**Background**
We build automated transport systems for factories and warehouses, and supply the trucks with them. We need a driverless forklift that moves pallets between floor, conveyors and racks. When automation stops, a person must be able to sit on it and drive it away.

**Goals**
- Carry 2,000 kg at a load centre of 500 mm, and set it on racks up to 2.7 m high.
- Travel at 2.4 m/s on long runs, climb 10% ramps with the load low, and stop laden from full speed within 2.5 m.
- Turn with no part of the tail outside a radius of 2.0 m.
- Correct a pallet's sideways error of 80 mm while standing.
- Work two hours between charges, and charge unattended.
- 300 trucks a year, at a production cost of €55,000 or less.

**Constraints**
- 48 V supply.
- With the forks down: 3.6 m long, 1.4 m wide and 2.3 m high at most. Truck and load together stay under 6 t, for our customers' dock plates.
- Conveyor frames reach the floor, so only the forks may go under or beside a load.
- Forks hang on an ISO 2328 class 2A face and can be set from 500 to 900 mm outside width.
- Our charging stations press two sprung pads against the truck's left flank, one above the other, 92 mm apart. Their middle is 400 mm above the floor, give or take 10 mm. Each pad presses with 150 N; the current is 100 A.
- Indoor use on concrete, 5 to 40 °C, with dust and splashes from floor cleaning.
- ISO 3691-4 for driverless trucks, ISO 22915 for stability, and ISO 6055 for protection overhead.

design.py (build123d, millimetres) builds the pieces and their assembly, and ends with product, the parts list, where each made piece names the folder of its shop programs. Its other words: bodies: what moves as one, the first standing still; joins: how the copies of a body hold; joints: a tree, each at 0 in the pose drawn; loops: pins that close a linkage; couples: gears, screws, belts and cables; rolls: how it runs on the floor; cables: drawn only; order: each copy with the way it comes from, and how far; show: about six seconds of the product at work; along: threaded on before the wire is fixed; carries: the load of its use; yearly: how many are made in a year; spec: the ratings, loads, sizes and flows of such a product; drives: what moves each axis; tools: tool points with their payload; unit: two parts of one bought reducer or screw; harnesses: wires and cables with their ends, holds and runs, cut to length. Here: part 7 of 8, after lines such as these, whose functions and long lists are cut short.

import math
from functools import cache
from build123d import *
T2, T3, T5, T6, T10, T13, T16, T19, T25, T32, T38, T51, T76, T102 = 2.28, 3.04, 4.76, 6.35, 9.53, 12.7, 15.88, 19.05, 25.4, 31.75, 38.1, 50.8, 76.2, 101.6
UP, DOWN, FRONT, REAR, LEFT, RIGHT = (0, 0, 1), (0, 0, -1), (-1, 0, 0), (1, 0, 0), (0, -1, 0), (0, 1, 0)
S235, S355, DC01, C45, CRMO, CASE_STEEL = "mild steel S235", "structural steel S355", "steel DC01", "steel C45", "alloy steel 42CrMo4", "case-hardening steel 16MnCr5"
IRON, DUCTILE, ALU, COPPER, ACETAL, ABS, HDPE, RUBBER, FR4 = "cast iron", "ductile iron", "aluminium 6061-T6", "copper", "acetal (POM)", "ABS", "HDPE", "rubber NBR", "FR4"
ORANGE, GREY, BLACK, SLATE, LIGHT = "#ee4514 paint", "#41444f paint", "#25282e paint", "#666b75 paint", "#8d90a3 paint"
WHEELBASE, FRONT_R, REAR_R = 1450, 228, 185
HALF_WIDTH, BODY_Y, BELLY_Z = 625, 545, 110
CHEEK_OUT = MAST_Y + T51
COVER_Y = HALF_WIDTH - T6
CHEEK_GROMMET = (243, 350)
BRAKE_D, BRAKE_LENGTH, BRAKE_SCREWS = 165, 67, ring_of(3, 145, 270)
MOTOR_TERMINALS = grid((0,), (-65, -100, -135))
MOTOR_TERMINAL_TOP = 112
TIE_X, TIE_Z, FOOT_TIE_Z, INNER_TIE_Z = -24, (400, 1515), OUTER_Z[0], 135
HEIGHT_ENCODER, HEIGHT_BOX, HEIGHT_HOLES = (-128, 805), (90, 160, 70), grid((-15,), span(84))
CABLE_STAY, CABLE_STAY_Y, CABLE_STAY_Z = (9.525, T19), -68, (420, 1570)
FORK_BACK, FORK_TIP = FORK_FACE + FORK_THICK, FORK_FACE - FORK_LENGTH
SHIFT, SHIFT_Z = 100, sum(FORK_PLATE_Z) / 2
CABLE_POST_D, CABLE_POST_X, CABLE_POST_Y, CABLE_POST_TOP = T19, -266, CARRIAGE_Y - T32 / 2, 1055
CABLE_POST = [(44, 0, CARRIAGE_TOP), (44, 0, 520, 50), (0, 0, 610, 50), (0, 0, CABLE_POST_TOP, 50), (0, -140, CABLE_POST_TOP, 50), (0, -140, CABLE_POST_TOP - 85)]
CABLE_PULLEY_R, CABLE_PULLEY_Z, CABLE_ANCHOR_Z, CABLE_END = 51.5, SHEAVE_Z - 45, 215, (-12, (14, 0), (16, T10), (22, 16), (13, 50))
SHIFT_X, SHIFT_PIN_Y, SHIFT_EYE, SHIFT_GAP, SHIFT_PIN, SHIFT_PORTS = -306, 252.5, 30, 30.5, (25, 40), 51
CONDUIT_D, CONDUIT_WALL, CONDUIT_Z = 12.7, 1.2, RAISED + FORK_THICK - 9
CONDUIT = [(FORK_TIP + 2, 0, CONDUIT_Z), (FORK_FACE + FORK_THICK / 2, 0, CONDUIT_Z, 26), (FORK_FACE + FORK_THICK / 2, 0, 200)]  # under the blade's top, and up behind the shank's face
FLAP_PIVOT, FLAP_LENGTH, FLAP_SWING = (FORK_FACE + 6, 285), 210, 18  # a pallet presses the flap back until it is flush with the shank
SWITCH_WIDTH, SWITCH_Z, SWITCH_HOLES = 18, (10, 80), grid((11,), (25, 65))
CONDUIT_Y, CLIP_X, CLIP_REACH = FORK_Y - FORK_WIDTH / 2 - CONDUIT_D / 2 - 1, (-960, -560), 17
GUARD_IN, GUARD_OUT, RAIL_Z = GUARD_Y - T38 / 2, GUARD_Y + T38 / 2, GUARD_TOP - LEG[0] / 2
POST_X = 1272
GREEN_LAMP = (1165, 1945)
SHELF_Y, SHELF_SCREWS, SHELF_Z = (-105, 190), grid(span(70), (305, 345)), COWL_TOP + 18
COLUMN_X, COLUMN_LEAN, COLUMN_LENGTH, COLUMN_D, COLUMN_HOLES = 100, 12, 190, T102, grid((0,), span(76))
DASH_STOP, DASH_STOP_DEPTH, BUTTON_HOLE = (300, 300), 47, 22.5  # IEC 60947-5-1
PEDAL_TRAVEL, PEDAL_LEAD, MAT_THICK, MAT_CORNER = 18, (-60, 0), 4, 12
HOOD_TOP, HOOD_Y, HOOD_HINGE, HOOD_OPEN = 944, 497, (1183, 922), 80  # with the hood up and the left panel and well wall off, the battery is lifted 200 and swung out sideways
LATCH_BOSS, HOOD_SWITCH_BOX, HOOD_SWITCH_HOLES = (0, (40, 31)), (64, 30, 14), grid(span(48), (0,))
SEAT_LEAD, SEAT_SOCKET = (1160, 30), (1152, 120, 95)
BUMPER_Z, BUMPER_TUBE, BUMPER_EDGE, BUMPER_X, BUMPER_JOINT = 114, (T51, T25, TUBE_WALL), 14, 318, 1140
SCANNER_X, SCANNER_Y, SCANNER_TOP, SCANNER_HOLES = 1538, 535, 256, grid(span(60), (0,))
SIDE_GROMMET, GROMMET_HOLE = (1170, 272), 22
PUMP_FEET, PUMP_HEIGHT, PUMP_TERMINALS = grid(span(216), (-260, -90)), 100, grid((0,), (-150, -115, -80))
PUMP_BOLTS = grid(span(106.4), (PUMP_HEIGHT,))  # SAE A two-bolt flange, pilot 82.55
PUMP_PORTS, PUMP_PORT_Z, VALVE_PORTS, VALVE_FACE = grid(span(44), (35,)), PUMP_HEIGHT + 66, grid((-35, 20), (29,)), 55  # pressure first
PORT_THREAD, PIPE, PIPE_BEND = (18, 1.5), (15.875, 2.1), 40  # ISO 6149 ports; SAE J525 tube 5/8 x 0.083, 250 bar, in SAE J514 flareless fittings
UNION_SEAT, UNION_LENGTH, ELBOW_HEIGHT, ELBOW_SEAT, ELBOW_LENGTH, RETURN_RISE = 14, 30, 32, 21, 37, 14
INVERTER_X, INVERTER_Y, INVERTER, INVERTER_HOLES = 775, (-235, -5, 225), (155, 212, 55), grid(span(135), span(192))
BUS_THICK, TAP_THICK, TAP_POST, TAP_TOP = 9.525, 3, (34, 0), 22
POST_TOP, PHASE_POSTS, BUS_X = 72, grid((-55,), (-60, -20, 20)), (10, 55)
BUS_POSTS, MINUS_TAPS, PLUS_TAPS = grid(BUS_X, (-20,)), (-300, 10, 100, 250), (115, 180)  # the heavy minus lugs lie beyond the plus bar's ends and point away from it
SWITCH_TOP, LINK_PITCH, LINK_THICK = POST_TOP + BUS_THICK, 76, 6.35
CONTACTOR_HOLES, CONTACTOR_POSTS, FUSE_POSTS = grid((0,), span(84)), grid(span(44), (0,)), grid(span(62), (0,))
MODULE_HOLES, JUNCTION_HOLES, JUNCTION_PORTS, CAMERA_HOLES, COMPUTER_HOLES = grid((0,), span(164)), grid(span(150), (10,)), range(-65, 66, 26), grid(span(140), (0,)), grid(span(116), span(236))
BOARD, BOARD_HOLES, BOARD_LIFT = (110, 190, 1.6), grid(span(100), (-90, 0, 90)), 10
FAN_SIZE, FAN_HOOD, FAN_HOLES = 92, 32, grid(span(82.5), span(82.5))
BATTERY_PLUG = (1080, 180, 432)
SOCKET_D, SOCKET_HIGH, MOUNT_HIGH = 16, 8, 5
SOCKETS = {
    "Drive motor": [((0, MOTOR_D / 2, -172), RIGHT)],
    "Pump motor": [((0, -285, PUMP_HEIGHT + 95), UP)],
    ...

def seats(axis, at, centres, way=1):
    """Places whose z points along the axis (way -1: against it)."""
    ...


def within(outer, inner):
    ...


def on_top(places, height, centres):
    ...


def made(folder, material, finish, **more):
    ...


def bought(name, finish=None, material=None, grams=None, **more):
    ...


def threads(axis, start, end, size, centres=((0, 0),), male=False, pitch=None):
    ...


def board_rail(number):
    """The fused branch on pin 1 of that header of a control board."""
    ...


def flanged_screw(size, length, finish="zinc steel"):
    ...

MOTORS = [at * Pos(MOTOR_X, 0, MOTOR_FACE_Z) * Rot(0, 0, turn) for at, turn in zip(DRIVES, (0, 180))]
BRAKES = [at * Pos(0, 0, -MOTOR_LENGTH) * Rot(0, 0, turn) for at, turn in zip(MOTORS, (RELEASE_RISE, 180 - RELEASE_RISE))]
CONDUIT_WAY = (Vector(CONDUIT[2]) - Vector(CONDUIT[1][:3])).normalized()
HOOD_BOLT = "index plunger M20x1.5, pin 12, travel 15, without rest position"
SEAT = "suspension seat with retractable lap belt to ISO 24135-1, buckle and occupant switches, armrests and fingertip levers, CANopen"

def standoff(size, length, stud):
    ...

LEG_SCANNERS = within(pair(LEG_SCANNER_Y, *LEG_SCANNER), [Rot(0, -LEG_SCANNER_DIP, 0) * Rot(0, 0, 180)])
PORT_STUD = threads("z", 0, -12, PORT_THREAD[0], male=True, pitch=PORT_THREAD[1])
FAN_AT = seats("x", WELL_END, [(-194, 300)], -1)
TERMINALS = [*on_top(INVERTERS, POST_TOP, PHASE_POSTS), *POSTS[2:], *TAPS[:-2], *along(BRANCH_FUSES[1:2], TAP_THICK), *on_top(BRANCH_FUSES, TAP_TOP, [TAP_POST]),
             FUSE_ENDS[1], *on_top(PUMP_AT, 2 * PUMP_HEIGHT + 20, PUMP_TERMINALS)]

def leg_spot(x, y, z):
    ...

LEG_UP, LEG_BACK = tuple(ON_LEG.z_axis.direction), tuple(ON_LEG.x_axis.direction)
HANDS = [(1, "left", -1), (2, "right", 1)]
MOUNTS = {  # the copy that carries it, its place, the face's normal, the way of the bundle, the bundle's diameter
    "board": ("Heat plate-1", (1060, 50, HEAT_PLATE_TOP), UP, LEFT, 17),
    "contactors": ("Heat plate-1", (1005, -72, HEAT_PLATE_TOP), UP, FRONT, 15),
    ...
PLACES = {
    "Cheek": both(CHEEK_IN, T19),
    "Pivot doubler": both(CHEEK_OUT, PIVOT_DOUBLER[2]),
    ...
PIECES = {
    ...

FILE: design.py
    "Hood latch pin": bought(HOOD_BOLT, "black plastic", "steel", 70),
    "Hood handle": made("hood_handle", S235, SLATE),
    "Hood switch": bought("flat inductive safety switch, range 5, two outputs, PL d, 24 V", "yellow plastic", "PBT-GF30", 60),
    "Seat riser": made("seat_riser", S235, BLACK),
    "Seat frame": bought(SEAT, "#17181b paint", "steel", 12000),
    "Seat bolt": bought("ISO4017 M8x16"),
    "Seat cushion": bought(SEAT, "#1b1b20 plastic", "vinyl on foam", 2500),
    "Seat back": bought(SEAT, "#1b1b20 plastic", "vinyl on foam", 2200),
    "Lever armrest": bought(SEAT, "#2c3034 plastic", "polyurethane", 2600),
    "Folded armrest": bought(SEAT, "#1b1b20 plastic", "polyurethane", 900),
    "Belt retractor": bought(SEAT, "black plastic", "steel and polyester webbing", 650),
    "Belt buckle": bought(SEAT, "black plastic", "steel", 260),
    "Well wall": made("well_wall", S235, GREY),
    "Well screw": bought("ISO7380 M6x16"),
    "Right panel": made("right_panel", ABS, "#3d3f4c plastic"),
    "Left panel": made("left_panel", ABS, "#3d3f4c plastic"),
    "Panel screw": flanged_screw(5, 12),
    "Panel standoff": standoff(5, 32, 6),
    "Rear deck": made("rear_deck", DC01, GREY),
    "Rear deck screw": bought("ISO7380 M6x16"),
    "Rear skirt": made("rear_skirt", DC01, GREY),
    "Skirt tab": made("skirt_tab", S235, GREY),
    "Skirt screw": bought("ISO4762 M6x16"),
    "Rear lid tab": made("rear_lid_tab", S235, GREY),
    "Rear lid standoff": standoff(6, 37, 8),
    "Rear lid": made("rear_lid", ABS, "#3d3f4c plastic"),
    "Rear lid screw": flanged_screw(6, 12),
    "Tail lamp": bought("LED tail lamp 24 V 4 W", "#b01818 plastic", "PC", 180, threads=threads("z", 0, -20, 16, male=True)),
    "Tail lamp nut": bought("ISO4035 M16"),
    "Side rail": made("side_rail", S235, "#2b2f45 paint"),
    "Rear rail": made("rear_rail", S235, "#2b2f45 paint"),
    "Side edge": bought("safety switch edge 25 x 14, 815 long, two channels", "black rubber", "rubber EPDM", 260),
    "Rear edge": bought("safety switch edge 25 x 14, 2150 long, two channels", "black rubber", "rubber EPDM", 690),
    "Rail insert": made("rail_insert", S235, "#2b2f45 paint"),
    "Bumper stay": made("bumper_stay", S235, GREY),
    "Stay bolt": bought("ISO4017 M10x40"),
    "Splice plate": made("splice_plate", S235, GREY),
    "Splice screw": bought("ISO7380 M6x16", "zinc steel"),
    "Bumper bracket": made("bumper_bracket", S235, GREY),
    "Bumper bolt": bought("ISO4017 M8x20", "zinc steel"),
    "Bracket rib": made("bracket_rib", S235, GREY),
    "Scanner arm": made("scanner_arm", S355, GREY),
    "Scanner roof": made("scanner_roof", S235, GREY),
    "Scanner hanger": made("scanner_hanger", S235, ORANGE),
    "Scanner wing": made("scanner_wing", S235, SLATE),
    "Scanner shelf": made("scanner_shelf", S235, SLATE),
    "Scanner screw": bought("ISO7380 M6x16", "zinc steel"),
    "Scanner": bought("safety laser scanner 275 degrees, four switched field sets, 24 V 4 W", "black plastic", "aluminium", 520, threads=threads("z", 0, -12, 6, SCANNER_HOLES)),
    "Scanner window": bought("safety laser scanner 275 degrees, four switched field sets, 24 V 4 W", "#1f5fc0 plastic", "PC", 150),
    "Side grommet": bought("rubber grommet 17 x 22 x 19", "black rubber", "rubber EPDM", 5),
    "Hood grommet": bought("rubber grommet 27 x 32 x 3", "black rubber", "rubber EPDM", 4),
    "Roof grommet": bought("rubber grommet 27 x 32 x 3", "black rubber", "rubber EPDM", 4),
    "Charging block": made("charging_block", ACETAL, "#2d2f38 plastic"),
    "Block screw": flanged_screw(8, 35),
    "Charging contact": made("charging_contact", COPPER, "silver"),
    "Contact screw": bought("ISO10642 M5x25", "stainless steel"),
    "Contact sleeve": made("contact_sleeve", COPPER, "silver"),
    "Contact bolt": bought("ISO4017 M8x25"),
    "Docking sensor": bought("infrared docking sensor M16, 24 V", "black plastic", "brass", 40, threads=threads("z", 0, -32, 16, male=True)),
    "Pump motor": bought("AC pump motor 48 V 11 kW, S3 15%", BLACK, "steel and copper", 42000, threads=threads("y", -40, -60, 10, PUMP_BOLTS) + threads("z", 2 * PUMP_HEIGHT + 20, 2 * PUMP_HEIGHT + 2, 8, PUMP_TERMINALS)),
    "Pump motor screw": bought("ISO4762 M10x25"),
    "Gear pump": bought("hydraulic gear pump 16 cm3, SAE A, splined shaft, 210 bar", "aluminium", "aluminium", 3200, threads=threads("z", PUMP_PORT_Z, PUMP_PORT_Z - 14, PORT_THREAD[0], PUMP_PORTS[:1], pitch=PORT_THREAD[1])),
    "Pump screw": bought("ISO4762 M10x30"),
    "Oil tank": made("oil_tank", HDPE, "white plastic"),
    "Tank strap": made("tank_strap", S235, "zinc steel"),
    "Strap screw": bought("ISO4762 M8x12"),
    "Tank seal": bought("tank grommet 49 x 54 x 5", "black rubber", RUBBER, 8),
    "Tank filter": bought("tank-top return filter with suction pipe, filler and breather", "black plastic", "PA6-GF30", 700),
    "Valve block": bought("proportional valve block, three sections, with relief, load-holding and counterbalance valves, two-channel load pressure sensor PL d and separate solenoid supply, CANopen Safety, 24 V", "zinc steel", "steel", 11000,
                          threads=threads("x", VALVE_FACE, VALVE_FACE - 14, PORT_THREAD[0], VALVE_PORTS, pitch=PORT_THREAD[1])),
    "Valve screw": bought("ISO4762 M8x70"),
    "Pump union": bought("flareless stud coupling SAE J514 5/8, M18x1.5, with nut and ferrule", "zinc steel", "steel", 110, threads=PORT_STUD),
    "Valve elbow": bought("adjustable flareless stud elbow SAE J514 5/8, M18x1.5, with nut and ferrule", "zinc steel", "steel", 170, threads=PORT_STUD),
    "Pressure pipe": made("pressure_pipe", S235, "zinc steel"),
    "Heat plate": made("heat_plate", ALU, "aluminium"),
    "Heat plate screw": bought("ISO4762 M8x25"),
    "Inverter": bought("AC motor inverter 48 V 350 A with safe torque off, CANopen", "black plastic", "aluminium", 2800, threads=threads("z", POST_TOP, POST_TOP - 18, 8, PHASE_POSTS + BUS_POSTS)),
    "Unit screw": bought("ISO4762 M6x16"),
    "Terminal bolt": bought("ISO4017 M8x16"),
    "Motor terminal bolt": bought("ISO4017 M8x12"),
    "Minus bus bar": made("minus_bus_bar", COPPER, BLACK),
    "Plus bus bar": made("plus_bus_bar", COPPER, "red paint"),
    "Bus link": made("bus_link", COPPER, "red paint"),
    "Bus bolt": bought("ISO4017 M8x20"),
    "Contactor": bought("DC contactor 48 V 400 A with mirror contact, coil 24 V 12 W", "black plastic", "PBT-GF30 V0", 850, threads=threads("z", SWITCH_TOP, SWITCH_TOP - 18, 8, CONTACTOR_POSTS)),
    "Precharge relay": bought("precharge relay 48 V with resistor 22 ohm 50 W, coil 24 V 2 W", "black plastic", "PBT-GF30 V0", 220),
    "Main fuse": bought("fuse 80 V 355 A in bolt-down holder", "white plastic", "PBT-GF30 V0", 280, threads=threads("z", SWITCH_TOP, SWITCH_TOP - 18, 8, FUSE_POSTS)),
    "Converter fuse": bought("fuse 58 V 15 A in stud-mount holder", "blue plastic", "PBT-GF30 V0", 60, threads=threads("z", TAP_TOP, TAP_TOP - 18, 8, [TAP_POST])),
    "Steering fuse": bought("fuse 58 V 25 A in stud-mount holder", "white plastic", "PBT-GF30 V0", 60, threads=threads("z", TAP_TOP, TAP_TOP - 18, 8, [TAP_POST])),
    "Charging fuse": bought("fast fuse 58 V 125 A in stud-mount holder", "green plastic", "PBT-GF30 V0", 60, threads=threads("z", TAP_TOP, TAP_TOP - 18, 8, [TAP_POST])),
    "Converter": bought("isolated DC converter 48 V to 24 V 600 W with remote on, three outputs fused 15 A, 10 A and 7.5 A", "aluminium", "aluminium", 1200),
    "Safety controller": bought("safety controller PL d with speed monitor, 36 inputs, 8 outputs, two two-pole brake outputs 3 A, two twin-contact relays fused 4 A, sensor supplies fused 2 A, CANopen Safety", "yellow plastic", "PC", 1100),
    "Steering drive": bought("AC steering inverter 48 V 70 A, fused, CANopen", "black plastic", "aluminium", 1300),
    "Rear unit screw": bought("ISO4762 M6x20"),
    "Fan": bought("fan 92 x 25, 24 V 4 W, with finger guard", "black plastic", "PBT-GF30", 110),
    "Fan screw": bought("ISO4762 M4x35"),
    "Fan filter": bought("inlet filter with spray hood for a 92 mm fan, IP55", "black plastic", "PC-ABS", 120),
    "Filter screw": bought("ISO4762 M4x40"),
    "Control board": made("control_board", FR4, "green plastic"),
    "Board standoff": standoff(3, BOARD_LIFT, 6),
    "Clinch standoff": bought("STANDOFF M3x12"),
    "Board screw": bought("ISO4762 M3x6"),
    "Navigation computer": bought("fanless vehicle computer with Ethernet switch, CAN and radio, 24 V 45 W", "black anodised aluminium", "aluminium", 2200),
    "Computer screw": bought("ISO7380 M5x12"),
    "Computer nut": bought("ISO4032 M5"),
    "Junction box": bought("CAN and 24 V distribution box, 6 x M12", "black plastic", "PBT-GF30", 230),
    "Junction screw": bought("ISO4762 M5x30"),
    "Pallet camera": bought("3D pallet camera with own evaluation, CANopen, 24 V 6 W", "black plastic", "aluminium", 200),
    "Camera screw": bought("ISO4762 M5x12"),
    "Battery": bought("lithium iron phosphate battery 48 V 400 Ah in steel case, with protection, thermistors and manager", "#30343c paint", "steel and cells", 300000),
    "Battery screw": bought("ISO4762 M12x30"),
    "Tie mount": bought("bonded cable tie mount 19 x 19", "black plastic", "PA6", 1),
}

# The copies of a piece are dealt out evenly to the bodies named.
MOVING = [
    (["frame", "mast"], ["Tilt spacer", "Tilt lug"]),
    (["left wheel", "right wheel"], ["Hub shaft", "Hub bearing cone", "Hub nut", "Planetary carrier", "Front rim", "Wheel bolt", "Front tyre", "Odometer sleeve"]),
    (["left wheel", "right wheel", "frame", "frame"], ["Lock screw"]),
    (["left sun", "right sun"], ["Planetary sun", "Input bearing inner ring", "Plate bearing inner ring", "Sun circlip", "Gear wheel"]),
    (["left rotor", "right rotor"], ["Drive pinion", "Drive rotor", "Pinion key", "Pinion circlip", "Brake disc"]),
    (["steering"], ["Knuckle", "Spindle", "Spindle bearing cone", "Spindle nut", "Encoder magnet", "Steering gear", "Stop screw", "Rear axle", "Rear bearing cone", "Rear nut", "Seal sleeve"]),
    (["steering pinion"], ["Steering pinion", "Steering motor shaft", "Steering key", "Steering circlip"]),
    (["left rear wheel", "right rear wheel"], ["Rear bearing cup", "Rear seal", "Rear hub", "Grease cap", "Rear rim", "Rear wheel bolt", "Rear tyre"]),
    (["mast"], ["Outer channel", "Head plate", "Head pad", "Head stub", "Head stub screw", "Head tie", "Tie band", "Lower tie", "Upper tie", "Tie washer", "Tie bolt", "Foot tie", "Foot band", "Height switch", "Pivot boss", "Pivot bush", "Tilt block", "Mast pad", "Height encoder", "Height encoder screw", "Inclinometer", "Inclinometer screw", "Cable stay", "Hose union", "Lift barrel", "Cable lug"]),
    (["mast", "carriage"], ["Anchor lug", "Chain anchor", "Anchor nut", "Anchor lock nut", "Anchor split pin", "Cable end"]),
    (["frame", "mast", "inner mast"], ["Clevis pin", "Keeper", "Keeper screw"]),
    (["inner mast"], ["Lift rod", "Rod bolt", "Inner channel", "Roller track", "Roller stub", "Carriage stop", "Inner tie", "Height vane", "Crosshead", "Sheave cheek", "Chain sheave", "Pulley bracket", "Hose pulley", "Pulley screw", "Cable pulley", "Cable pulley screw", "Wire arm", "Wire arm screw"]),
    (["left tilt barrel", "right tilt barrel"], ["Tilt barrel"]),
    (["left tilt rod", "right tilt rod"], ["Tilt rod"]),
    (["inner mast", "carriage", "carriage"], ["Roller circlip"]),
    (["inner mast", "carriage", "carriage", "mast"], ["Mast roller", "Thrust pad"]),
    (["carriage"], ["Carriage plate", "Carriage stub", "Carrier bar", "Carrier stiffener", "Shift lug", "Carrier end plate", "End plate bolt", "Cable post", "Cable anchor"]),
    (["shift barrel"], ["Shift barrel"]),
    (["shift rod"], ["Shift rod"]),
    (["carriage", "shifter"], ["Shift pin"]),
    (["shifter"], ["Fork plate", "Backing bar", "Shifter hook", "Wear pad", "Pad screw", "Shift boss", "Camera plate", "Backrest post", "Backrest bolt", "Backrest beam", "Pallet camera", "Camera screw"]),
    (["left fork", "right fork"], ["Fork", "Tip sensor", "Tip screw", "Pallet switch", "Fork conduit", "Conduit bush", "Conduit clip", "Clip screw"]),
    (["left flap", "right flap"], ["Pallet flap"]),
    (["left fork", "right fork", "mast", "frame"], ["Switch screw"]),
    (["left fork", "right fork"], ["Latch body"]),
    (["left latch", "right latch"], ["Latch pin"]),
    (["hood latch"], ["Hood latch pin"]),
    (["steering wheel"], ["Wheel sensor shaft", "Wheel nut", "Steering wheel"]),
    (["brake pedal", "accelerator"], ["Pedal"]),
    (["hood"], ["Hood", "Hood rib", "Hood beam", "Latch boss", "Hood latch body", "Hood handle", "Seat riser", "Seat frame", "Seat bolt", "Seat cushion", "Seat back", "Lever armrest", "Folded armrest", "Belt retractor", "Belt buckle", "Hood grommet"]),
    (["spring rod"], ["Gas spring rod"]),
    (["frame", "hood"], ["Spring screw"]),
    (["spring tube"], ["Gas spring tube"]),
    (["frame", "frame", "mast", "shifter"], ["Junction box", "Junction screw"]),
    ([*["frame"] * 4, "shifter"], ["Blanking screw"]),
]


# ================================================================ wiring and hoses
#
# Rails
#   48 V, 150 A over an hour, 245 A on a ramp, 510 A for the seconds of lifting while driving: battery, 320 A plug to EN 1175, 95 mm2 leads, main fuse (355 A, slow),
#     contactor 1 and bus bars, joined by solid links. The charging contact joins by 70 mm2 behind a fast fuse of 125 A and contactor 2. The steering drive hangs on the bus bars by AWG10 behind a fuse of 25 A.
#     The precharge relay fills the drives' capacitors through 22 ohms, and contactor 1 closes once they stand within 3 V of the battery.
#   24 V, 25 A: converter, fed ahead of contactor 1 by 2.5 mm2 behind a fuse of 15 A and switched on by the instrument's key. Its three outputs give
#     8.6 A to the safety controller (VSTOP, fuse 15 A, 2.5 mm2), 7 A to board 1 in the well (10 A, AWG16) and 5 A to board 2 in the roof box (7.5 A, 1 mm2).
#     Each board has a fuse of 10 A at its inlet, one of 2 A for mast, carriage and forks, and one of 4 A for each of its three other branches.
#   VSAFE, 24 V, 1 A: the safety controller's first relay, for both contactors; no other supply shares its cable or plugs. On board 2 that pin feeds the left lamps only, from a bus port of board 1.
#   VALVE SAFE, 24 V, 2 A: its second relay, for all solenoids of the valve block. Without it the spools centre and the load-holding valve shuts.
#   Brakes, 24 V, 2.1 A each: the safety controller switches and tests both leads of each, through a plug and cables of their own, so no single short holds a brake off.
# Stop circuit
#   Three stop buttons, three bumper edges, five scanners and the hood's latch switch, each on two channels, drop the brakes and open both relays and both safe-torque-off inputs of the three inverters.
#   Contactor 1's mirror contact must show it open before a reset, and contactor 2's before the truck leaves the charger.
#   The safety controller reads both odometers and the steering angle, and picks the scanners' fields by two pairs of lines: 2.7 m/s counterweight first,
#     1 m/s in turns, 0.3 m/s forks first, and docking. The brakes stop the laden truck from 2.7 m/s in 1.8 m and hold it on 21%.
#   Forks first, the two scanners on the guard's legs watch over lowered forks, and the level one between the rails watches under forks and load from a lift of 200 up.
#   Above a lift of 500, by height switch or height encoder, the truck creeps; above 1,000, with more than half its load on the pressure sensor, it keeps to 0.1 m/s and 1 degree of forward tilt.
#     The safety controller enforces both, and cuts the valves when a limit is passed or switch and encoder disagree.
# Drivers
#   Traction motors with their encoders: inverters 1 and 3. Pump motor: inverter 2. Steering motor with its encoder: steering drive.
#   Board 1: contactor 1 (output 1) by its lead; contactor 2 (2), precharge relay (8) and docking sensors (inputs 1, 2) by the front loom; fan (5) and tail lamps (6, 7) by the rear loom.
#   Board 2: green lamps, head lamps, amber lamps and line projectors by the lamp looms; the computer, which feeds laser and display.
#   Safety controller: inverters and mirror contacts by the torque off loom; brakes, valve solenoids, front scanners, height switch, hood switch and dash stop by the dash loom;
#     rear scanners, edges and right stop by the rear loom; the angle sensor by its own lead.
#   CAN with 24 V, through the junction boxes: valves, pedals, steering wheel, instrument and odometers on the front branch; height encoder, inclinometer,
#     side shift sensor, pallet camera, pallet switches and fork tips on the mast branch; seat and battery manager by the rear loom.

# Free lengths between the ends and holds of each harness, in the order of its runs
CUT_LENGTHS = {
    "Battery leads": [335, 220, 410, 630], "Charging link": [445], "Charging plus": [425], "Charging minus": [475], "Converter feed": [365, 290], "Precharge leads": [540, 335],
    "Contactor lead": [355], "Torque off loom": [555, 200, 305, 160, 380, 455, 175, 260, 365, 305], "Board feed": [345], "Steering feed": [160, 265, 315, 355, 370], "Steering phases": [80],
    "Left phases": [680], "Pump phases": [415], "Right phases": [745], "Left motor sensor": [775], "Pump motor sensor": [715], "Right motor sensor": [815], "Inverter bus 1": [425],
    "Inverter bus 2": [160], "Inverter bus 3": [160], "Steering motor sensor": [390], "Angle sensor lead": [250],
    "Front loom": [195, 185, 180, 180, 210, 320, 165, 370, 385, 880, 275, 185, 380, 570, 585],
    "Rear loom": [300, 275, 278, 280, 290, 255, 220, 230, 360, 330, 325, 235, 475, 180, 240, 430, 450, 200, 305, 260, 415, 135, 125, 190, 90, 170, 235, 415, 135, 125, 190, 90, 170, 95, 175, 215, 295, 220, 205, 485, 415, 404, 310, 485, 225, 100, 140],
    "Control station lead": [330],
    "Dash loom": [370, 375, 770, 330, 300, 435, 335, 410, 605, 360, 420, 320, 250, 350, 195, 468, 468, 640, 265, 290, 135, 135, 335, 370, 160, 420, 345, 190, 385, 325, 410, 390, 365, 250, 230, 270, 365, 250, 230, 270],
    "Box link": [125], "Valve lead": [365], "Brake pedal lead": [420], "Accelerator lead": [435], "Left odometer lead": [190, 110, 495, 250], "Right odometer lead": [190, 110, 640, 375],
    "Inclinometer lead": [175], "Height encoder lead": [195, 350], "Stay lead": [185, 272, 272, 305], "Carriage loom": [260, 262, 350, 141, 141, 235, 705, 150, 185, 285, 150, 150],
    "Camera lead": [440], "Left tip lead": [1185, 67], "Right tip lead": [1185, 67], "Left fork lead": [515], "Right fork lead": [515],
    "Left lamp loom": [155, 170, 184, 210, 410, 380, 380, 322, 350, 160, 240, 310], "Right lamp loom": [300, 280, 260, 240, 255, 380, 380, 322, 350, 160, 240, 310, 69, 250],
    "Computer lead": [280], "Laser lead": [225, 105], "Suction hose": [380], "Return hose": [160], "Left lift hose": [641], "Right lift hose": [636], "Left tilt hose 1": [325],
    "Left tilt hose 2": [330], "Right tilt hose 1": [325], "Right tilt hose 2": [330], "Side shift twin hose": [405, 523, 270],
}


def place_of(copy):
    name, _, number = copy.rpartition("-")
    return PLACES[name][int(number) - 1]


def listed(vector):
    return [round(c, 3) + 0.0 for c in vector]


def end(copy, by, at, out, **more):
    return {"on": copy, "by": by, "at": listed(at), "out": listed(out), **more}


def own_end(copy, by, at, out, **more):
    """An end whose place and way are given in the piece's own coordinates."""
    here, beyond = ((place_of(copy) * Pos(Vector(at) + Vector(out) * k)).position for k in (0, 1))
    return end(copy, by, here, beyond - here, **more)


def plug(copy, k=0, by="M12 5"):
    foot, out = SOCKETS[copy.rpartition("-")[0]][k]
    return own_end(copy, by, Vector(foot) + Vector(out) * SOCKET_HIGH, out, keyed="coding of the shell, and a label")


def box_port(box, k):
    return own_end(f"Junction box-{box}", "M12 5", (JUNCTION_PORTS[k], -28, 12), LEFT, keyed="all ports are alike")

def bus_from(number):
    return [board_rail(number), *BUS[1:]]


def header(board, number):
    return {"board": f"Control board-{board}", "ref": f"J{number}", "keyed": "number on the sleeve, and the branch's length"}


def ring(copy, post, out, top=SWITCH_TOP):
    return end(copy, "ring M8", (place_of(copy) * Pos(*post, top)).position, out, row=UP)


def minus_ring(k, out):
    return ring("Minus bus bar-1", (0, MINUS_TAPS[k]), out, BUS_THICK)


def tie(copy, at, way):
    return {"tie": copy, "at": listed(at), "along": listed(way)}


def breakout(at, way):
    return {"at": listed(at), "along": listed(way)}


def later(item):
    """Plugged or closed once its own piece is on."""
    return {**item, "after": item.get("on") or item.get("tie") or item["board"]}


STAY_X = TIE_X - CABLE_STAY[0] / 2
HOLDS = {
    **{name: tie(f"Tie mount-{k}", Vector(at) + Vector(normal) * (MOUNT_HIGH + d / 2), way) for k, (name, (_, at, normal, way, d)) in enumerate(MOUNTS.items(), 1)},
    "brakes": breakout((185, 0, 345), FRONT), "bars": breakout((965, 182, 325), REAR), "roof inlet": breakout((1200, -20, 1905), REAR),
    "left lamps": breakout((1240, -290, 1925), (-0.8, -0.6, 0)), "right lamps": breakout((1195, 26, 1900), FRONT),
    **{f"{side} sill": breakout((SIDE_GROMMET[0], s * (BODY_Y + 10), SIDE_GROMMET[1]), (0, s, 0)) for _, side, s in HANDS},
    **{f"{side} leg": tie(f"Guard bow-{k}", leg_spot(0, s * (GUARD_IN - 5.5), 1110), -Vector(LEG_UP)) for k, side, s in HANDS},
    **{f"{side} tyre": later({"by": "glue", "on": f"Wheel cover-{k}", "at": [175, s * (COVER_Y - 3), FRONT_R + 10], "along": list(REAR)}) for k, side, s in HANDS},
    **{f"{side} conduit": {"by": f"Conduit bush-{k}", "at": [CONDUIT[-1][0], s * CONDUIT_Y, CONDUIT[-1][2]], "along": listed(CONDUIT_WAY)} for k, side, s in HANDS},
    **{f"post {k}": later(tie("Rear post-2", (x, GUARD_IN - 6, z), (lean, 0, 1))) for k, (x, z, lean) in enumerate(((POST_X, 1000, 0), (1250, 1400, -0.14), (1185, 1700, -0.29)), 1)},
    **{f"stay {k}": tie("Cable stay-1", (STAY_X, CABLE_STAY_Y - 13, z), UP) for k, z in enumerate((680, 950, 1220), 1)},
    **{f"hose {k}": tie("Cable stay-1", (STAY_X, CABLE_STAY_Y + 21, z), UP) for k, z in enumerate((760, 1280), 1)},
    **{f"post {name}": tie("Cable post-1", (CABLE_POST_X - 16, CABLE_POST_Y + y, z), way) for name, y, z, way in (("foot", 0, 700, UP), ("middle", 0, 840, UP), ("head", 0, 980, UP), ("tip", CABLE_POST[-1][1], 980, DOWN))},
}
for name in ("roof trunk", "dash foot", "dash", "left cowl", "right cowl", "left cover", "right cover", *[f"{side} leg {i}" for _, side, _ in HANDS for i in (1, 2, 3)]):
    HOLDS[name] = later(HOLDS[name])

COLOURS = ["brown", "blue", "white", "black", "grey", "pink", "violet", "orange"]
BUS, BUS_CABLE, FLEX_CABLE = ["+24V", "GND", "CANH", "CANL"], "4x0.34 screened cable", "4x0.34 screened robot cable"


def harness(name, after, ends, runs, cables=(), wires=()):
    """A cable is (kind, from, to, nets, amps); its cores take the next free pins, on M12 5 in the order of CiA 303-1."""
    lengths, pins, holds, laid, made_up = iter(CUT_LENGTHS.get(name, ())), {key: int(item.get("by") == "M12 5") for key, item in ends.items()}, {}, [], []
    for run in runs:
        style, way = (run[0], run[1:]) if isinstance(run[0], dict) else ({}, run)
        holds.update({key: HOLDS[key] for key in way if isinstance(key, str) and key not in ends})
        laid.append({**style, "via": [item for stop in way[:-1] for item in ((stop, next(lengths, 0)) if isinstance(stop, str) else (listed(stop),))] + [way[-1]]})
    for cable in cables:
        if isinstance(cable, dict):
            made_up.append(cable)
            continue
        kind, a, b, nets, amps = cable
        made_up.append({"kind": kind, "from": a, "to": b, "cores": [[net, str(pins[a] + k + 1), str(pins[b] + k + 1), COLOURS[k], amps if k < 2 else 0.05] for k, net in enumerate(nets)]})
        pins[a], pins[b] = pins[a] + len(nets), pins[b] + len(nets)
    return {"name": name, "after": after, "ends": ends, "holds": holds, "runs": laid, "cables": made_up, "wires": [list(wire) for wire in wires]}


def cordset(name, after, a, b, *way, kind=BUS_CABLE, nets=BUS, amps=0.3):
    return harness(name, after, {"a": a, "b": b}, [["a", *way, "b"]], [(kind, "a", "b", nets, amps)])


def link(name, net, size, amps, a, b, *way):
    return harness(name, CHASSIS, {"a": a, "b": b}, [["a", *way, "b"]], wires=[(net, "a.1", "b.1", size, amps)])


def phases(name, inverter, motor, posts, size, amps, *way):
    spots = [[at.position for at in places] for places in (on_top([place_of(inverter)], POST_TOP, PHASE_POSTS), posts)]
    ends = {key: end(copy, "ring M8", row[1], out, row=UP, pins=dict(zip("UVW", sorted(map(listed, row))))) for key, copy, row, out in zip("ab", (inverter, motor), spots, (FRONT, REAR))}
    return harness(name, CHASSIS, ends, [[{"cover": "ties"}, "a", *way, "b"]], wires=[(f"{name} {pin}", f"a.{pin}", f"b.{pin}", f"{size} mm2 flex orange", amps) for pin in "UVW"])


def hose(name, outside, bore, a, b, *way):
    ends = {key: end(copy, "fitting", at, out) for key, (copy, at, out) in zip("ab", (a, b))}
    return harness(name, CHASSIS, ends, [["a", *way, "b"]], [{"kind": f"black hydraulic hose DN{bore}", "d": outside, "from": "a", "to": "b"}] * (2 if "twin" in name else 1))


def port(copy, at, out):
    item = own_end(copy, "fitting", at, out)
    return copy, item["at"], item["out"]


def output(k, a, b, amps):
    return "2x0.5 cable", a, b, [board_rail(10 + k), f"OUT{k}"], amps


def named(prefix, *signals):
    return [f"{prefix} {signal}" for signal in signals]


def scanner_cable(name, a, b):
    return "8x0.34 robot cable", a, b, ["+24V", "GND", *named(name, "OSSD1", "OSSD2"), *named("FIELD", "A1", "A2", "B1", "B2")], 0.2


def switch_cable(name, a, b):
    """IEC 60947-5-2 on four pins: supply on 1 and 3, outputs on 2 and 4."""
    return "4x0.34 robot cable", a, b, ["+24V", f"{name} OSSD2", "GND", f"{name} OSSD1"], 0.05


def dock_cable(k):
    """IEC 60947-5-2 on M12: supply on 1 and 3, output on 4."""
    return {"kind": "3x0.25 cable", "from": f"in {k}", "to": f"dock {k}", "cores": [[board_rail(8 + k), "1", "1", "brown", 0.05], ["GND", "2", "3", "blue", 0.05], [f"IN{k}", "3", "4", "black", 0.05]]}


def lamp_loom(k, side, s):
    lamps, first = {"green": 0.2, "head": 0.5, "amber": 0.2, "line": 0.45}, 4 * k - 3
    ends = {**{f"{lamp} out": header(2, 10 + first + i) for i, lamp in enumerate(lamps)},
            "green": end(f"Green lamp-{k}", "lead", (GREEN_LAMP[0], s * (GUARD_OUT + T10 + 8), GREEN_LAMP[1] - 38), DOWN), "head": own_end(f"Head lamp-{k}", "lead", (15, -s * 52, 50), (0, -s, 0)),
            "amber": own_end(f"Amber lamp-{k}", "lead", (15, s * 30, 30), (0, s, 0)), "line": own_end(f"Line projector-{k}", "lead", (15, -s * 28, 50), (0, -s, 0))}
    inside = [(1180, -330, 1900), (1130, -330, 1900), (1095, -260, 1900), (1100, -180, 1915), (1140, -175, 1921)] if s < 0 else [(1165, 28, 1900), (1138, 70, 1895), (1140, 170, 1915)]
    runs = [*[[f"{lamp} out", (1300, -230 + 20 * (first + i - 1) + 20 * (s > 0), 1935), *[(1270, 0, 1935)] * (s > 0), f"{side} lamps"] for i, lamp in enumerate(lamps)],
            [BRAID, f"{side} lamps", *inside, f"{side} roof"], [f"{side} roof", (1160, s * 420, 1870), (1190, s * 470, 1850), (1180, s * 518, 1860), "green"],
            [BRAID, f"{side} roof", (1110, s * 380, 1912), (1010, s * 450, 1895), f"{side} rail rear", f"{side} rail front", (480, s * 470, 1880), (400, s * 458, 1800), f"{side} leg"],
            *[[f"{side} leg", leg_spot(-15, s * y, z + 35), leg_spot(x, s * (y - 25), z), lamp] for lamp, x, y, z in (("head", -55, 430, 1035), ("amber", -60, 450, 950))],
            [f"{side} roof", (1125, s * 370, 1890), (1080, s * 425, 1885), "line"]]
    cables = [output(first + i, f"{lamp} out", lamp, amps) for i, (lamp, amps) in enumerate(lamps.items())]
    if s > 0:
        ends.update(computer=plug("Navigation computer-1", 0, "M12 8"), display=plug("Display-1", 0, "M12 8"))
        runs += [["computer", "right lamps"], ["right rail rear", (860, 490, 1885), (815, 510, 1815), "display"]]
        cables.append({"kind": "Cat6 cable with power", "d": 5.5, "from": "computer", "to": "display", "amps": 0.5})
    return harness(f"{side.title()} lamp loom", ROOF, ends, runs, cables)


WHEELS, CHASSIS, ROOF, BRAID = "Lock screw-2", "Cover screw-8", "Computer nut-1", {"cover": "braid"}
FORK_CABLE, DTP = "4x0.14 robot cable", {"amps": 25, "mm2": 4}  # Deutsch DTP contacts
ENCODER, CONTACTS = ("5V", "0V", "A", "B", "T+", "T-"), ("11", "12", "21", "22")
MOTOR_POSTS = within(MOTORS, seats("y", MOTOR_TERMINAL_TOP, MOTOR_TERMINALS))
HARNESSES = [
    harness("Battery leads", CHASSIS, {"plug": own_end("Battery-1", "heavy-duty 2", BATTERY_PLUG, RIGHT, row=REAR, amps=320, mm2=95), "fuse": {**ring("Main fuse-1", FUSE_POSTS[1], (0.8, 0.6, 0)), "mm2": 95}, "bar": {**minus_ring(3, RIGHT), "mm2": 95}},
            [["plug", (1100, 345, 820), (1155, 375, 750), "battery head", "battery foot"], ["battery foot", (1150, 355, 340), (1085, 385, 255), "fuse"], ["battery foot", (1140, 335, 365), (1000, 375, 315), (860, 400, 270), (795, 365, 240), "bar"]],
            wires=[("B+", "plug.1", "fuse.1", "95 mm2 flex red", 150), ("B-", "plug.2", "bar.1", "95 mm2 flex black", 150)]),
    link("Charging link", "48V", "70 mm2 flex red", 100, ring("Charging fuse-1", TAP_POST, (0.5, -0.87, 0), TAP_TOP), ring("Contactor-2", CONTACTOR_POSTS[1], (0.5, 0.87, 0)), (1005, 50, 248), (1003, -170, 232)),
    link("Charging plus", "CHARGE", "70 mm2 flex red", 100, end("Contact bolt-4", "ring M8", place_of("Contact bolt-4").position, DOWN, row=RIGHT), ring("Contactor-2", CONTACTOR_POSTS[0], LEFT), (1095, -510, 385), (1070, -470, 315), (940, -390, 240)),
    link("Charging minus", "B-", "70 mm2 flex black", 100, end("Contact bolt-1", "ring M8", place_of("Contact bolt-1").position, REAR, row=RIGHT), minus_ring(0, LEFT), (1048, -505, 350), (1000, -450, 345), (860, -440, 275), (795, -395, 240)),
    harness("Converter feed", "Motor terminal bolt-1", {"plus": ring("Converter fuse-1", TAP_POST, (-0.7, -0.7, 0), TAP_TOP), "minus": minus_ring(1, RIGHT), "in": {**plug("Converter-1", 0, "Deutsch 2"), **DTP}},
            [["plus", (875, 190, 280), (895, 30, 290), (935, -12, 275), "in"], ["minus", (795, 60, 262), (860, 30, 285), (930, -15, 275), "in"]], wires=[("48V", "plus.1", "in.1", "2.5 mm2 red", 11.5), ("B-", "minus.1", "in.2", "2.5 mm2 black", 11.5)]),
    harness("Precharge leads", CHASSIS, {"in": ring("Converter fuse-1", TAP_POST, FRONT, TAP_TOP), "out": ring("Steering fuse-1", TAP_POST, LEFT, TAP_TOP), "relay": plug("Precharge relay-1", 1, "Powerpole 2")},
            [["in", (860, 225, 285), (875, 0, 305), (930, -150, 285), "relay"], ["out", (875, 0, 265), (930, -145, 280), "relay"]], wires=[("48V", "in.1", "relay.1", "2.5 mm2 red", 2.3), ("48V DRIVES", "out.1", "relay.2", "AWG10 red", 2.3)]),
    cordset("Contactor lead", CHASSIS, header(1, 11), plug("Contactor-1", 0, "Superseal 2"), (1070, 185, 270), (950, 225, 320), kind="2x0.5 cable", nets=[board_rail(11), "OUT1"], amps=0.5),
    harness("Torque off loom", CHASSIS, {"safety": plug("Safety controller-1", 6, "Deutsch 12"), "mirrors": plug("Safety controller-1", 12, "Deutsch 4"), **{f"mirror {k}": plug(f"Contactor-{k}", 1, "Superseal 2") for k in (1, 2)},
                                         "off 1": plug("Inverter-1", 3, "M8 3"), **{f"off {k}": {**plug(f"Inverter-{k}", 3, "M8 3"), "exit": LEFT} for k in (2, 3)}},
            [[BRAID, "safety", (1360, -180, 895), (1310, -105, 830), (1255, -88, 700), (1200, -85, 635), "torque head", "torque foot", (1140, -130, 245), (1100, -200, 170), "torque plate"], ["torque plate", "off 1"],
             ["torque plate", (910, -200, 195), (876, -140, 200), "off 2"], ["torque plate", (915, -198, 205), (886, -130, 210), (892, 10, 162), "torque lane"], ["torque lane", "off 3"], ["torque lane", (890, 132, 215), (893, 135, 285), (912, 150, 300), "mirror 1"],
             ["mirrors", (1320, -115, 770), (1255, -75, 680), (1200, -75, 625), "torque head"], ["torque plate", (995, -225, 200), (985, -290, 290), (945, -311, 300), "mirror 2"]],
            [*[("3x0.34 cable", "safety", f"off {k}", ["STO1", "STO2", "GND"], 0.02) for k in (1, 2, 3)], *[("2x0.34 cable", "mirrors", f"mirror {k}", named(f"mirror {k}", "1", "2"), 0.01) for k in (1, 2)]]),
    harness("Board feed", CHASSIS, {"a": plug("Converter-1", 1, "Deutsch 2"), "b": {**header(1, 1), "amps": 13}}, [[{"cover": "twisted"}, "a", (975, 105, 275), (1005, 180, 255), (1012, 290, 240), "b"]],
            wires=[("VIN", "a.1", "b.1", "AWG16 red", 7), ("GND", "a.2", "b.2", "AWG16 black", 7)]),  # Mini-Fit Plus contacts
    harness("Steering feed", CHASSIS, {"plus": ring("Steering fuse-1", TAP_POST, REAR, TAP_TOP), "minus": minus_ring(2, RIGHT), "in": plug("Steering drive-1", 1, "XT90")},
            [["plus", (905, 122, 280), (925, 165, 318), "bars"], ["minus", (795, 160, 275), (870, 180, 315), "bars"], [BRAID, "bars", (1130, 275, 330), "steering foot", "steering head", (1170, 100, 790), (1215, 90, 810), (1255, 150, 860), (1275, 215, 885), "in"]],
            wires=[("48V DRIVES", "plus.1", "in.1", "AWG10 red", 18), ("B-", "minus.1", "in.2", "AWG10 black", 18)]),
    harness("Steering phases", CHASSIS, {"a": plug("Steering drive-1", 0, "MR60"), "b": plug("Steering motor-1", 0, "MR60")}, [[BRAID, "a", "b"]],
            wires=[(f"Steering {phase}", f"a.{k}", f"b.{k}", "AWG12 orange", 18) for k, phase in enumerate("UVW", 1)]),
    phases("Left phases", "Inverter-1", "Drive motor-1", MOTOR_POSTS[:3], 35, 80, (650, -255, 240), (590, -250, 310), (480, -245, 362), (260, -215, 362)),
    phases("Pump phases", "Inverter-2", "Pump motor-1", TERMINALS[-3:], 50, 100, (650, -35, 240), (590, -75, 305), (480, -135, 345)),
    phases("Right phases", "Inverter-3", "Drive motor-2", MOTOR_POSTS[3:], 35, 80, (660, 175, 235), (635, 110, 285), (570, 85, 335), (300, 100, 360), (220, 160, 350)),
    *[cordset(f"{name} sensor", CHASSIS, plug(f"Inverter-{k}", 2, "M12 8"), plug(motor, 0, "M12 8"), *way, kind="6x0.14 screened cable", nets=named(name, *ENCODER), amps=0.05) for k, (name, motor, way) in enumerate((
        ("Left motor", "Drive motor-1", [(720, -225, 320), (600, -200, 365), (400, -190, 395), (160, -105, 405)]), ("Pump motor", "Pump motor-1", [(730, -60, 350), (660, -280, 355), (560, -310, 365), (410, -310, 405)]),
        ("Right motor", "Drive motor-2", [(725, 190, 340), (620, 105, 368), (400, 110, 395), (160, 101, 405)])), 1)],
    cordset("Inverter bus 1", CHASSIS, header(1, 4), plug("Inverter-3"), (990, 215, 270), (800, 290, 310), nets=bus_from(4)),
    *[cordset(f"Inverter bus {5 - k}", CHASSIS, plug(f"Inverter-{k}", 1), plug(f"Inverter-{k - 1}"), (INVERTER_X - 22, sum(INVERTER_Y[k - 2:k]) / 2, 300)) for k in (3, 2)],
    cordset("Steering motor sensor", CHASSIS, plug("Steering drive-1", 3, "M12 8"), plug("Steering motor-1", 1, "M12 8"), (1375, 225, 905), (1460, 120, 860), (1480, 40, 810), kind="6x0.14 screened cable", nets=named("Steering motor", *ENCODER), amps=0.05),
    cordset("Angle sensor lead", CHASSIS, plug("Safety controller-1", 13), own_end("Angle sensor-1", "M12 5", (0, 0, 38), UP), (1390, -90, 785), (1440, -25, 735)),

    harness("Front loom", CHASSIS,
            {"bus": header(1, 3), "box": box_port(1, 1), "mast bus": header(1, 19), "mast box": box_port(3, 3), **{f"out {k}": header(1, 10 + k) for k in (2, 8)},
             "precharge": plug("Precharge relay-1", 0, "Superseal 2"), "coil": plug("Contactor-2", 0, "Superseal 2"),
             **{key: item for k in (1, 2) for key, item in {f"in {k}": header(1, 8 + k), f"dock {k}": own_end(f"Docking sensor-{k}", "M12 4", (0, 0, -32), DOWN, keyed="label")}.items()}},
            [*[[key, (x, y - 30, 225), "board"] for key, x, y in (("bus", 1025, 165), ("mast bus", 1030, 150), ("in 1", 1045, 153), ("in 2", 1066, 153), ("out 2", 1095, 185), ("out 8", 1080, 305))],
             [BRAID, "board", (1055, -45, 160), "contactors", (900, -75, 160), (850, -118, 168), "window"], ["window", (605, -150, 200), (585, -180, 330), "box"],
             ["window", (600, -135, 180), (565, -150, 300), (520, -230, 440), (300, -320, 480), (150, -335, 510), "beam", (100, -190, 545), (40, -135, 570), "mast box"],
             ["contactors", (960, -75, 190), (948, -85, 250), "precharge"], ["contactors", (900, -110, 190), (895, -200, 195), (918, -245, 278), "coil"],
             *[["board", (x, -90, 200), (x, -330, 265), f"dock {k}"] for k, x in ((1, 1015), (2, 1135))]],
            [("4x0.75 screened cable", "bus", "box", bus_from(3), 3), (FLEX_CABLE, "mast bus", "mast box", bus_from(19), 1), output(2, "out 2", "coil", 0.5), output(8, "out 8", "precharge", 0.1), dock_cable(1), dock_cable(2)]),
    harness("Rear loom", CHASSIS,
            {**{f"J{k}": header(1, k) for k in (2, 5, 6, 7, 8, 15, 16, 17)}, "24 V": plug("Converter-1", 2, "Deutsch 2"), "fan lead": end("Fan-1", "lead", FAN_AT[0].position + Vector(-12, FAN_SIZE / 2, -25), RIGHT),
             "battery": later(plug("Battery-1")), "seat": later(own_end("Seat frame-1", "M8 4", SEAT_SOCKET, DOWN)), "steering": plug("Steering drive-1", 2), "roof supply": later(header(2, 1)), "roof bus": later(header(2, 2)),
             "safety feed": {**plug("Converter-1", 4, "Deutsch 2"), **DTP}, "safety supply": {**plug("Safety controller-1", 8, "Deutsch 2"), **DTP},
             "safety": plug("Safety controller-1", 1, "Deutsch 4"), "left inputs": plug("Safety controller-1", 2, "Deutsch 8"), "right inputs": plug("Safety controller-1", 7, "Deutsch 12"), "contacts": plug("Safety controller-1", 4, "Deutsch 12"),
             "stop": later(end("Stop station-1", "ferrule", (POST_X + 35, GUARD_OUT, 1045), LEFT)), "rear edge": later(end("Rear edge-1", "M8 4", (1205, -614, BUMPER_Z + 12.5), UP, exit=RIGHT)),
             **{key: later(item) for k, side, s in HANDS for key, item in {f"{side} lamp": own_end(f"Tail lamp-{k}", "Superseal 2", (0, 0, -20), DOWN), f"{side} eye": plug(f"Scanner-{k}", 0, "M12 8"),
                                                                           f"{side} edge": end(f"Side edge-{k}", "M8 4", (1080, s * 614, BUMPER_Z + 12.5), UP, exit=(0.8, -0.6 * s, 0))}.items()}},
            [*[[f"J{k}", (1050, y, 235), (1150, 205, 270), "riser foot"] for k, y in ((2, 280), (5, 205), (6, 222), (7, 240), (8, 258))], *[[f"J{k}", (1115, 20 * k - 60, 225), "riser foot"] for k in (15, 16, 17)],
             ["24 V", (985, 70, 265), (1140, 175, 275), "riser foot"], ["safety feed", (1005, 100, 285), (1130, 170, 280), "riser foot"], ["left deck", (1290, -235, 920), (1360, -305, 915), "safety supply"],
             [BRAID, "riser foot", (1172, 170, 240), "fan", (1178, -60, 215), "left corner", (1170, -490, 270), "left sill"], ["fan", (1168, 0, 240), (1178, -100, 270), "fan lead"],
             [BRAID, "riser foot", (1172, 250, 265), (1160, 350, 255), (1170, 490, 272), "right sill"], [BRAID, "riser foot", "riser head"],
             ["riser head", (1150, 50, 810), (1105, 55, 832), "battery"], ["riser head", (1140, 25, 870), (*SEAT_LEAD, HOOD_TOP), "seat"],
             *[run for _, side, s in HANDS for run in (
                 [BRAID, "riser head", (1185, s * 45, 815), (1222, s * 90, 838), f"{side} deck"], [f"{side} deck", (1250, s * 330, 850), (1370, s * 350, 825), f"{side} tail", (1475, s * 330, 835), f"{side} lamp"],
                 [f"{side} sill", (1205, s * 580, 274), f"{side} scanner", (1350, s * 545, 270), (1395, s * 536, 240), f"{side} eye"],
                 [f"{side} sill", (1182, s * 574, 255), f"{side} flank"], [f"{side} flank", (1175, s * 560, 158), f"{side} edge"])],
             ["left flank", "rear edge"], ["left deck", (1250, -250, 885), "safety"], ["left deck", (1245, -285, 890), "left inputs"], ["left deck", (1290, -215, 915), (1355, -265, 915), "right inputs"], [BRAID, "left deck", (1280, -245, 900), "contacts"],
             ["right deck", (1245, 270, 900), "steering"], ["right deck", (1265, 400, 870), (1288, 442, HOOD_TOP), (1305, 455, 1025), "stop"],
             [BRAID, "right deck", (1240, 400, 865), (1265, 455, HOOD_TOP), "post 1", "post 2", "post 3", (1140, 430, 1830), (1110, 310, 1900), (1110, 200, 1920), "roof trunk", (1120, 10, 1905), (1165, -20, 1900), "roof inlet"],
             ["roof inlet", (1235, -45, 1925), "roof supply"], ["roof inlet", (1250, -50, 1940), (1238, -90, 1930), "roof bus"]],
            [("2x2.5 cable", "safety feed", "safety supply", ["VSTOP", "GND"], 8.6), (BUS_CABLE, "J2", "safety", bus_from(2), 1), (BUS_CABLE, "J5", "battery", bus_from(5), 0.1), (BUS_CABLE, "J6", "steering", bus_from(6), 0.3), (FLEX_CABLE, "J8", "seat", bus_from(8), 0.1),
             {"kind": BUS_CABLE, "from": "J7", "to": "roof bus", "cores": [["VPORTS>VSAFE", "1", "1", "brown", 1.4], ["GND", "2", "2", "blue", 1.4], ["CANH", "3", "3", "white", 0.05], ["CANL", "4", "4", "black", 0.05]]},
             ("2x1 cable", "24 V", "roof supply", ["VIN", "GND"], 5), output(5, "J15", "fan lead", 0.2), output(6, "J16", "left lamp", 0.2), output(7, "J17", "right lamp", 0.2),
             *[scanner_cable(side, f"{side} inputs", f"{side} eye") for _, side, _ in HANDS],
             *[("4x0.34 cable", "contacts", edge, named(edge, *CONTACTS), 0.01) for edge in ("left edge", "right edge", "rear edge")], ("4x0.34 cable", "right inputs", "stop", named("right stop", *CONTACTS), 0.01)]),
    cordset("Control station lead", "Station screw-1", plug("Safety controller-1", 5, "Deutsch 8"), end("Control station-1", "ferrule", (POST_X + 35, -GUARD_OUT, 1045), RIGHT),
            (1315, -355, 885), (1285, -442, HOOD_TOP - 10), (1303, -450, 1020), kind="8x0.34 cable", nets=named("left stop", *CONTACTS, "MODE", "RESET", "LAMP", "COMMON"), amps=0.01),
    harness("Dash loom", CHASSIS,
            {"port 1": box_port(2, 3), "port 2": box_port(2, 2), "safety": plug("Safety controller-1", 0, "Deutsch 6"), "wheel": own_end("Wheel sensor-1", "M8 4", (22, 0, 0), DOWN),
             "front inputs": plug("Safety controller-1", 3, "Deutsch 12"), "eye": {**plug("Scanner-3", 0, "M12 8"), "exit": DOWN}, "valves": {**plug("Valve block-1", 1, "M12 4"), "exit": REAR}, "key": plug("Converter-1", 3, "Superseal 2"),
             "instrument": own_end("Instrument-1", "Micro-Fit 2x3", (0, 0, 0), DOWN), "stop": own_end("Dash stop body-1", "M8 4", (0, 0, -DASH_STOP_DEPTH), DOWN),
             "brake outputs": plug("Safety controller-1", 11, "Deutsch 4"), "left leg inputs": plug("Safety controller-1", 9, "Deutsch 12"), "right leg inputs": plug("Safety controller-1", 10, "Deutsch 8"),
             "height": plug("Height switch-1", 0, "M12 4"), "hood": own_end("Hood switch-1", "lead", (0, -HOOD_SWITCH_BOX[1] / 2, 8), LEFT),
             **{key: item for k, side, s in HANDS for key, item in {f"{side} brake": end(f"Brake-{k}", "lead", BRAKES[k - 1].position + Vector(0, -s * 24, BRAKE_D / 2), UP),
                                                                    f"{side} eye": later({**plug(f"Scanner-{k + 3}", 0, "M12 8"), "exit": listed(-LEG_SCANNERS[0].z_axis.direction)})}.items()}},
            [*[[f"port {k}", (550, y, 435), (430, -70, 440), "dash root"] for k, y in ((1, -45), (2, -20))],
             [{"cover": "ties"}, "dash root", (430, -200, 440), (540, -330, 300), (606, -330, 195), (660, -395, 172), "stop front", "stop rear", (1140, -370, 180), (1160, -295, 255), "stop foot", "stop head", (1172, -100, 785), (1220, -98, 805), (1255, -170, 870), "safety"],
             ["stop head", (1170, -88, 782), (1222, -84, 802), (1290, -150, 865), (1320, -205, 895), "front inputs"], ["stop rear", (1005, -365, 190), (1030, -200, 290), (965, 0, 290), "key"],
             ["stop front", (660, -385, 165), (606, -310, 168), (540, -270, 140), "scanner rear", (500, -20, 135), (420, 50, 132), "scanner front", (200, 20, 132), (90, 0, 130), "eye"], ["dash root", (315, -105, 480), (310, -108, 550), "valves"],
             [BRAID, "dash root", (190, -125, 475), (150, -150, 550), (70, -150, 580), "dash foot", "dash"],
             ["dash", leg_spot(60, -120, 290), leg_spot(COLUMN_X, SHELF_Y[0], SHELF_Z - 10), "wheel"], ["dash", leg_spot(10, -90, 240), leg_spot(65, 130, 290), "instrument"],
             ["dash", leg_spot(0, -90, 235), leg_spot(5, 200, 275), leg_spot(50, 290, 298), "stop"],
             ["stop head", (1168, -80, 780), (1220, -72, 802), (1255, -110, 798), "brake outputs"], ["scanner front", (245, 25, 160), (232, 0, 280), "brakes"], *[["brakes", (125, s * 45, 350), f"{side} brake"] for _, side, s in HANDS],
             *[["stop head", (1172, -104, 790), (1218, -100, 815), (1240, y, 885), f"{side} leg inputs"] for side, y in (("left", -190), ("right", -220))],
             ["hood", "hood head", (622, -200, 530), "hood foot", (630, -375, 230), (680, -398, 165), "stop front"],
             ["dash root", (200, -40, 465), "shelf"], ["shelf", (175, 230, 470), (150, 335, 510), "right beam", (95, 200, 545), (10, 140, 565), (-40, 130, 540), "height"],
             ["dash root", (200, -130, 470), (160, -220, 540), (70, -280, 575), "left cowl"], ["shelf", (175, 150, 480), (155, 220, 545), (70, 280, 575), "right cowl"],
             *[[f"{side} cowl", leg_spot(-22, s * 335, 28), leg_spot(40, s * 440, 35), leg_spot(45, s * 482, 85), *[f"{side} leg {i}" for i in (1, 2, 3)], leg_spot(50, s * 440, 720), f"{side} eye"] for _, side, s in HANDS]],
            [(BUS_CABLE, "port 1", "wheel", BUS, 0.2), (BUS_CABLE, "port 2", "instrument", BUS, 0.3), ("4x0.34 cable", "safety", "stop", named("dash stop", *CONTACTS), 0.01),
             ("2x0.75 cable", "safety", "valves", ["VALVE 24V", "VALVE SAFE"], 2), ("2x0.34 cable", "key", "instrument", named("KEY", "1", "2"), 0.01), scanner_cable("front", "front inputs", "eye"),
             *[cable for _, side, _ in HANDS for cable in (scanner_cable(f"{side} leg", f"{side} leg inputs", f"{side} eye"), ("2x0.75 cable", "brake outputs", f"{side} brake", named(f"{side} brake", "plus", "minus"), 2.1))],
             switch_cable("height", "front inputs", "height"), switch_cable("hood", "left leg inputs", "hood")]),
    cordset("Box link", CHASSIS, box_port(1, 0), box_port(2, 5), (588, -130, 435), amps=1),
    cordset("Valve lead", CHASSIS, box_port(1, 2), plug("Valve block-1"), (550, -205, 435), (420, -100, 505), amps=2),
    cordset("Brake pedal lead", CHASSIS, box_port(2, 4), later(own_end("Pedal base-1", "Micro-Fit 2x2", (*PEDAL_LEAD, 0), DOWN)), (550, -85, 435), (440, -130, 545), (330, -115, 570)),
    cordset("Accelerator lead", CHASSIS, box_port(2, 1), later(own_end("Pedal base-2", "Micro-Fit 2x2", (*PEDAL_LEAD, 0), DOWN)), (550, 15, 435), (450, 55, 565), (330, 70, 572)),
    cordset("Left odometer lead", WHEELS, {**plug("Odometer-1"), "exit": REAR}, box_port(1, 4), (95, -603, 275), "left tyre", "left cover", (245, -570, 345), (CHEEK_GROMMET[0], -CHEEK_OUT, CHEEK_GROMMET[1]), (280, -320, 375), "left odometer", (550, -300, 425)),
    cordset("Right odometer lead", WHEELS, {**plug("Odometer-2"), "exit": REAR}, box_port(2, 0), (95, 603, 275), "right tyre", "right cover", (245, 570, 345), (CHEEK_GROMMET[0], CHEEK_OUT, CHEEK_GROMMET[1]), (235, 300, 365), (205, 130, 450), "right odometer", (545, 55, 430)),

    cordset("Inclinometer lead", CHASSIS, box_port(3, 5), own_end("Inclinometer-1", "lead", (25, 0, 15), REAR), (8, -220, 545)),
    cordset("Height encoder lead", CHASSIS, end("Height encoder-1", "lead", (HEIGHT_ENCODER[0] + HEIGHT_BOX[0] / 2, -365, 865), REAR), box_port(3, 4), (-45, -335, 850), (-85, -310, 800), "channel", (-80, -295, 670), (-20, -255, 610), (0, -185, 570)),
    cordset("Stay lead", CHASSIS, box_port(3, 2), own_end("Cable end-1", "M12 5", (0, 0, CABLE_END[0]), DOWN), (-20, -95, 590), "stay 1", "stay 2", "stay 3", amps=0.6),
    harness("Carriage loom", CHASSIS, {"mast": own_end("Cable end-2", "M12 5", (0, 0, CABLE_END[0]), DOWN), "in": box_port(4, 3), "out": box_port(4, 4), "sensor": end("Shift barrel-1", "lead", (SHIFT_X + 30, 110, SHIFT_Z), REAR)},
            [["mast", (-192, -52, 120), (-228, -5, 195), "carrier", (-245, 125, 235), (-196, 122, 320), "stiffener",
              (-225, 150, 510), (-272, 186, 600), "post foot", "post middle", "post head", (CABLE_POST_X - 16, CABLE_POST_Y + CABLE_POST[-1][1] / 2, CABLE_POST_TOP), "post tip"],
             [{"cover": "spiral"}, "post tip", (-275, 75, 780), (-285, 50, 610), (-330, -80, 585), "backrest"], ["stiffener", (-198, 108, 340), (-235, 110, 311), "sensor"],
             ["backrest", (-366, -285, 665), "backrest head", (-366, -30, 700), "backrest foot", "in"], ["backrest foot", "out"]],
            [(FLEX_CABLE, "mast", "in", BUS, 0.6), (FLEX_CABLE, "out", "sensor", BUS, 0.1)]),
    cordset("Camera lead", CHASSIS, box_port(4, 2), own_end("Pallet camera-1", "lead", (-40, 16, 13), RIGHT), (-392, 55, 525), (-390, 98, 430), (-385, 70, 290)),
    *[harness(f"{side.title()} tip lead", f"Tip screw-{2 * k}", {"a": end(f"Tip sensor-{k}", "lead", (FORK_TIP, s * CONDUIT_Y, CONDUIT_Z), REAR), "b": end(f"Pallet switch-{k}", "M8 4", (CONDUIT[-1][0], s * CONDUIT_Y, FLAP_PIVOT[1] + SWITCH_Z[0]), DOWN, fitted_in_place=True)},
              [[{"in": f"Fork conduit-{k}"}, "a", *[(CONDUIT[1][0] - x, s * CONDUIT_Y, CONDUIT_Z + z) for x, z in ((30, 0), (8, 8), (0, 30))], f"{side} conduit"], [f"{side} conduit", "b"]], [(FORK_CABLE, "a", "b", BUS, 0.1)]) for k, side, s in HANDS],
    *[cordset(f"{side.title()} fork lead", CHASSIS, own_end(f"Pallet switch-{k}", "lead", (9, 0, SWITCH_Z[1]), UP), box_port(4, 5 * (s < 0)), (-385, s * 230, 490), (-382, s * 135, 565), kind=FORK_CABLE, amps=0.1) for k, side, s in HANDS],
    *[lamp_loom(*hand) for hand in HANDS],
    cordset("Computer lead", ROOF, header(2, 8), plug("Navigation computer-1", 1), (1245, -95, 1950), (1267, 0, 1905), nets=bus_from(8), amps=2.8),
    harness("Laser lead", ROOF, {"a": plug("Navigation computer-1", 2, "M12 8"), "b": plug("Navigation laser-1", 0, "M12 8")}, [["a", (1310, 25, 1915), (1355, 0, 1952), "laser", "b"]],
            [{"kind": "Cat6 cable with power", "d": 5.5, "from": "a", "to": "b", "amps": 0.45}]),

    hose("Suction hose", 27, 19, port("Tank filter-1", (20, -52, 20), LEFT), port("Gear pump-1", (*PUMP_PORTS[1], PUMP_PORT_Z), UP), (372, 55, 490)),
    hose("Return hose", 17, 12, port("Valve elbow-2", (ELBOW_SEAT, 0, ELBOW_HEIGHT), REAR), port("Tank filter-1", (-20, -52, 20), LEFT)),
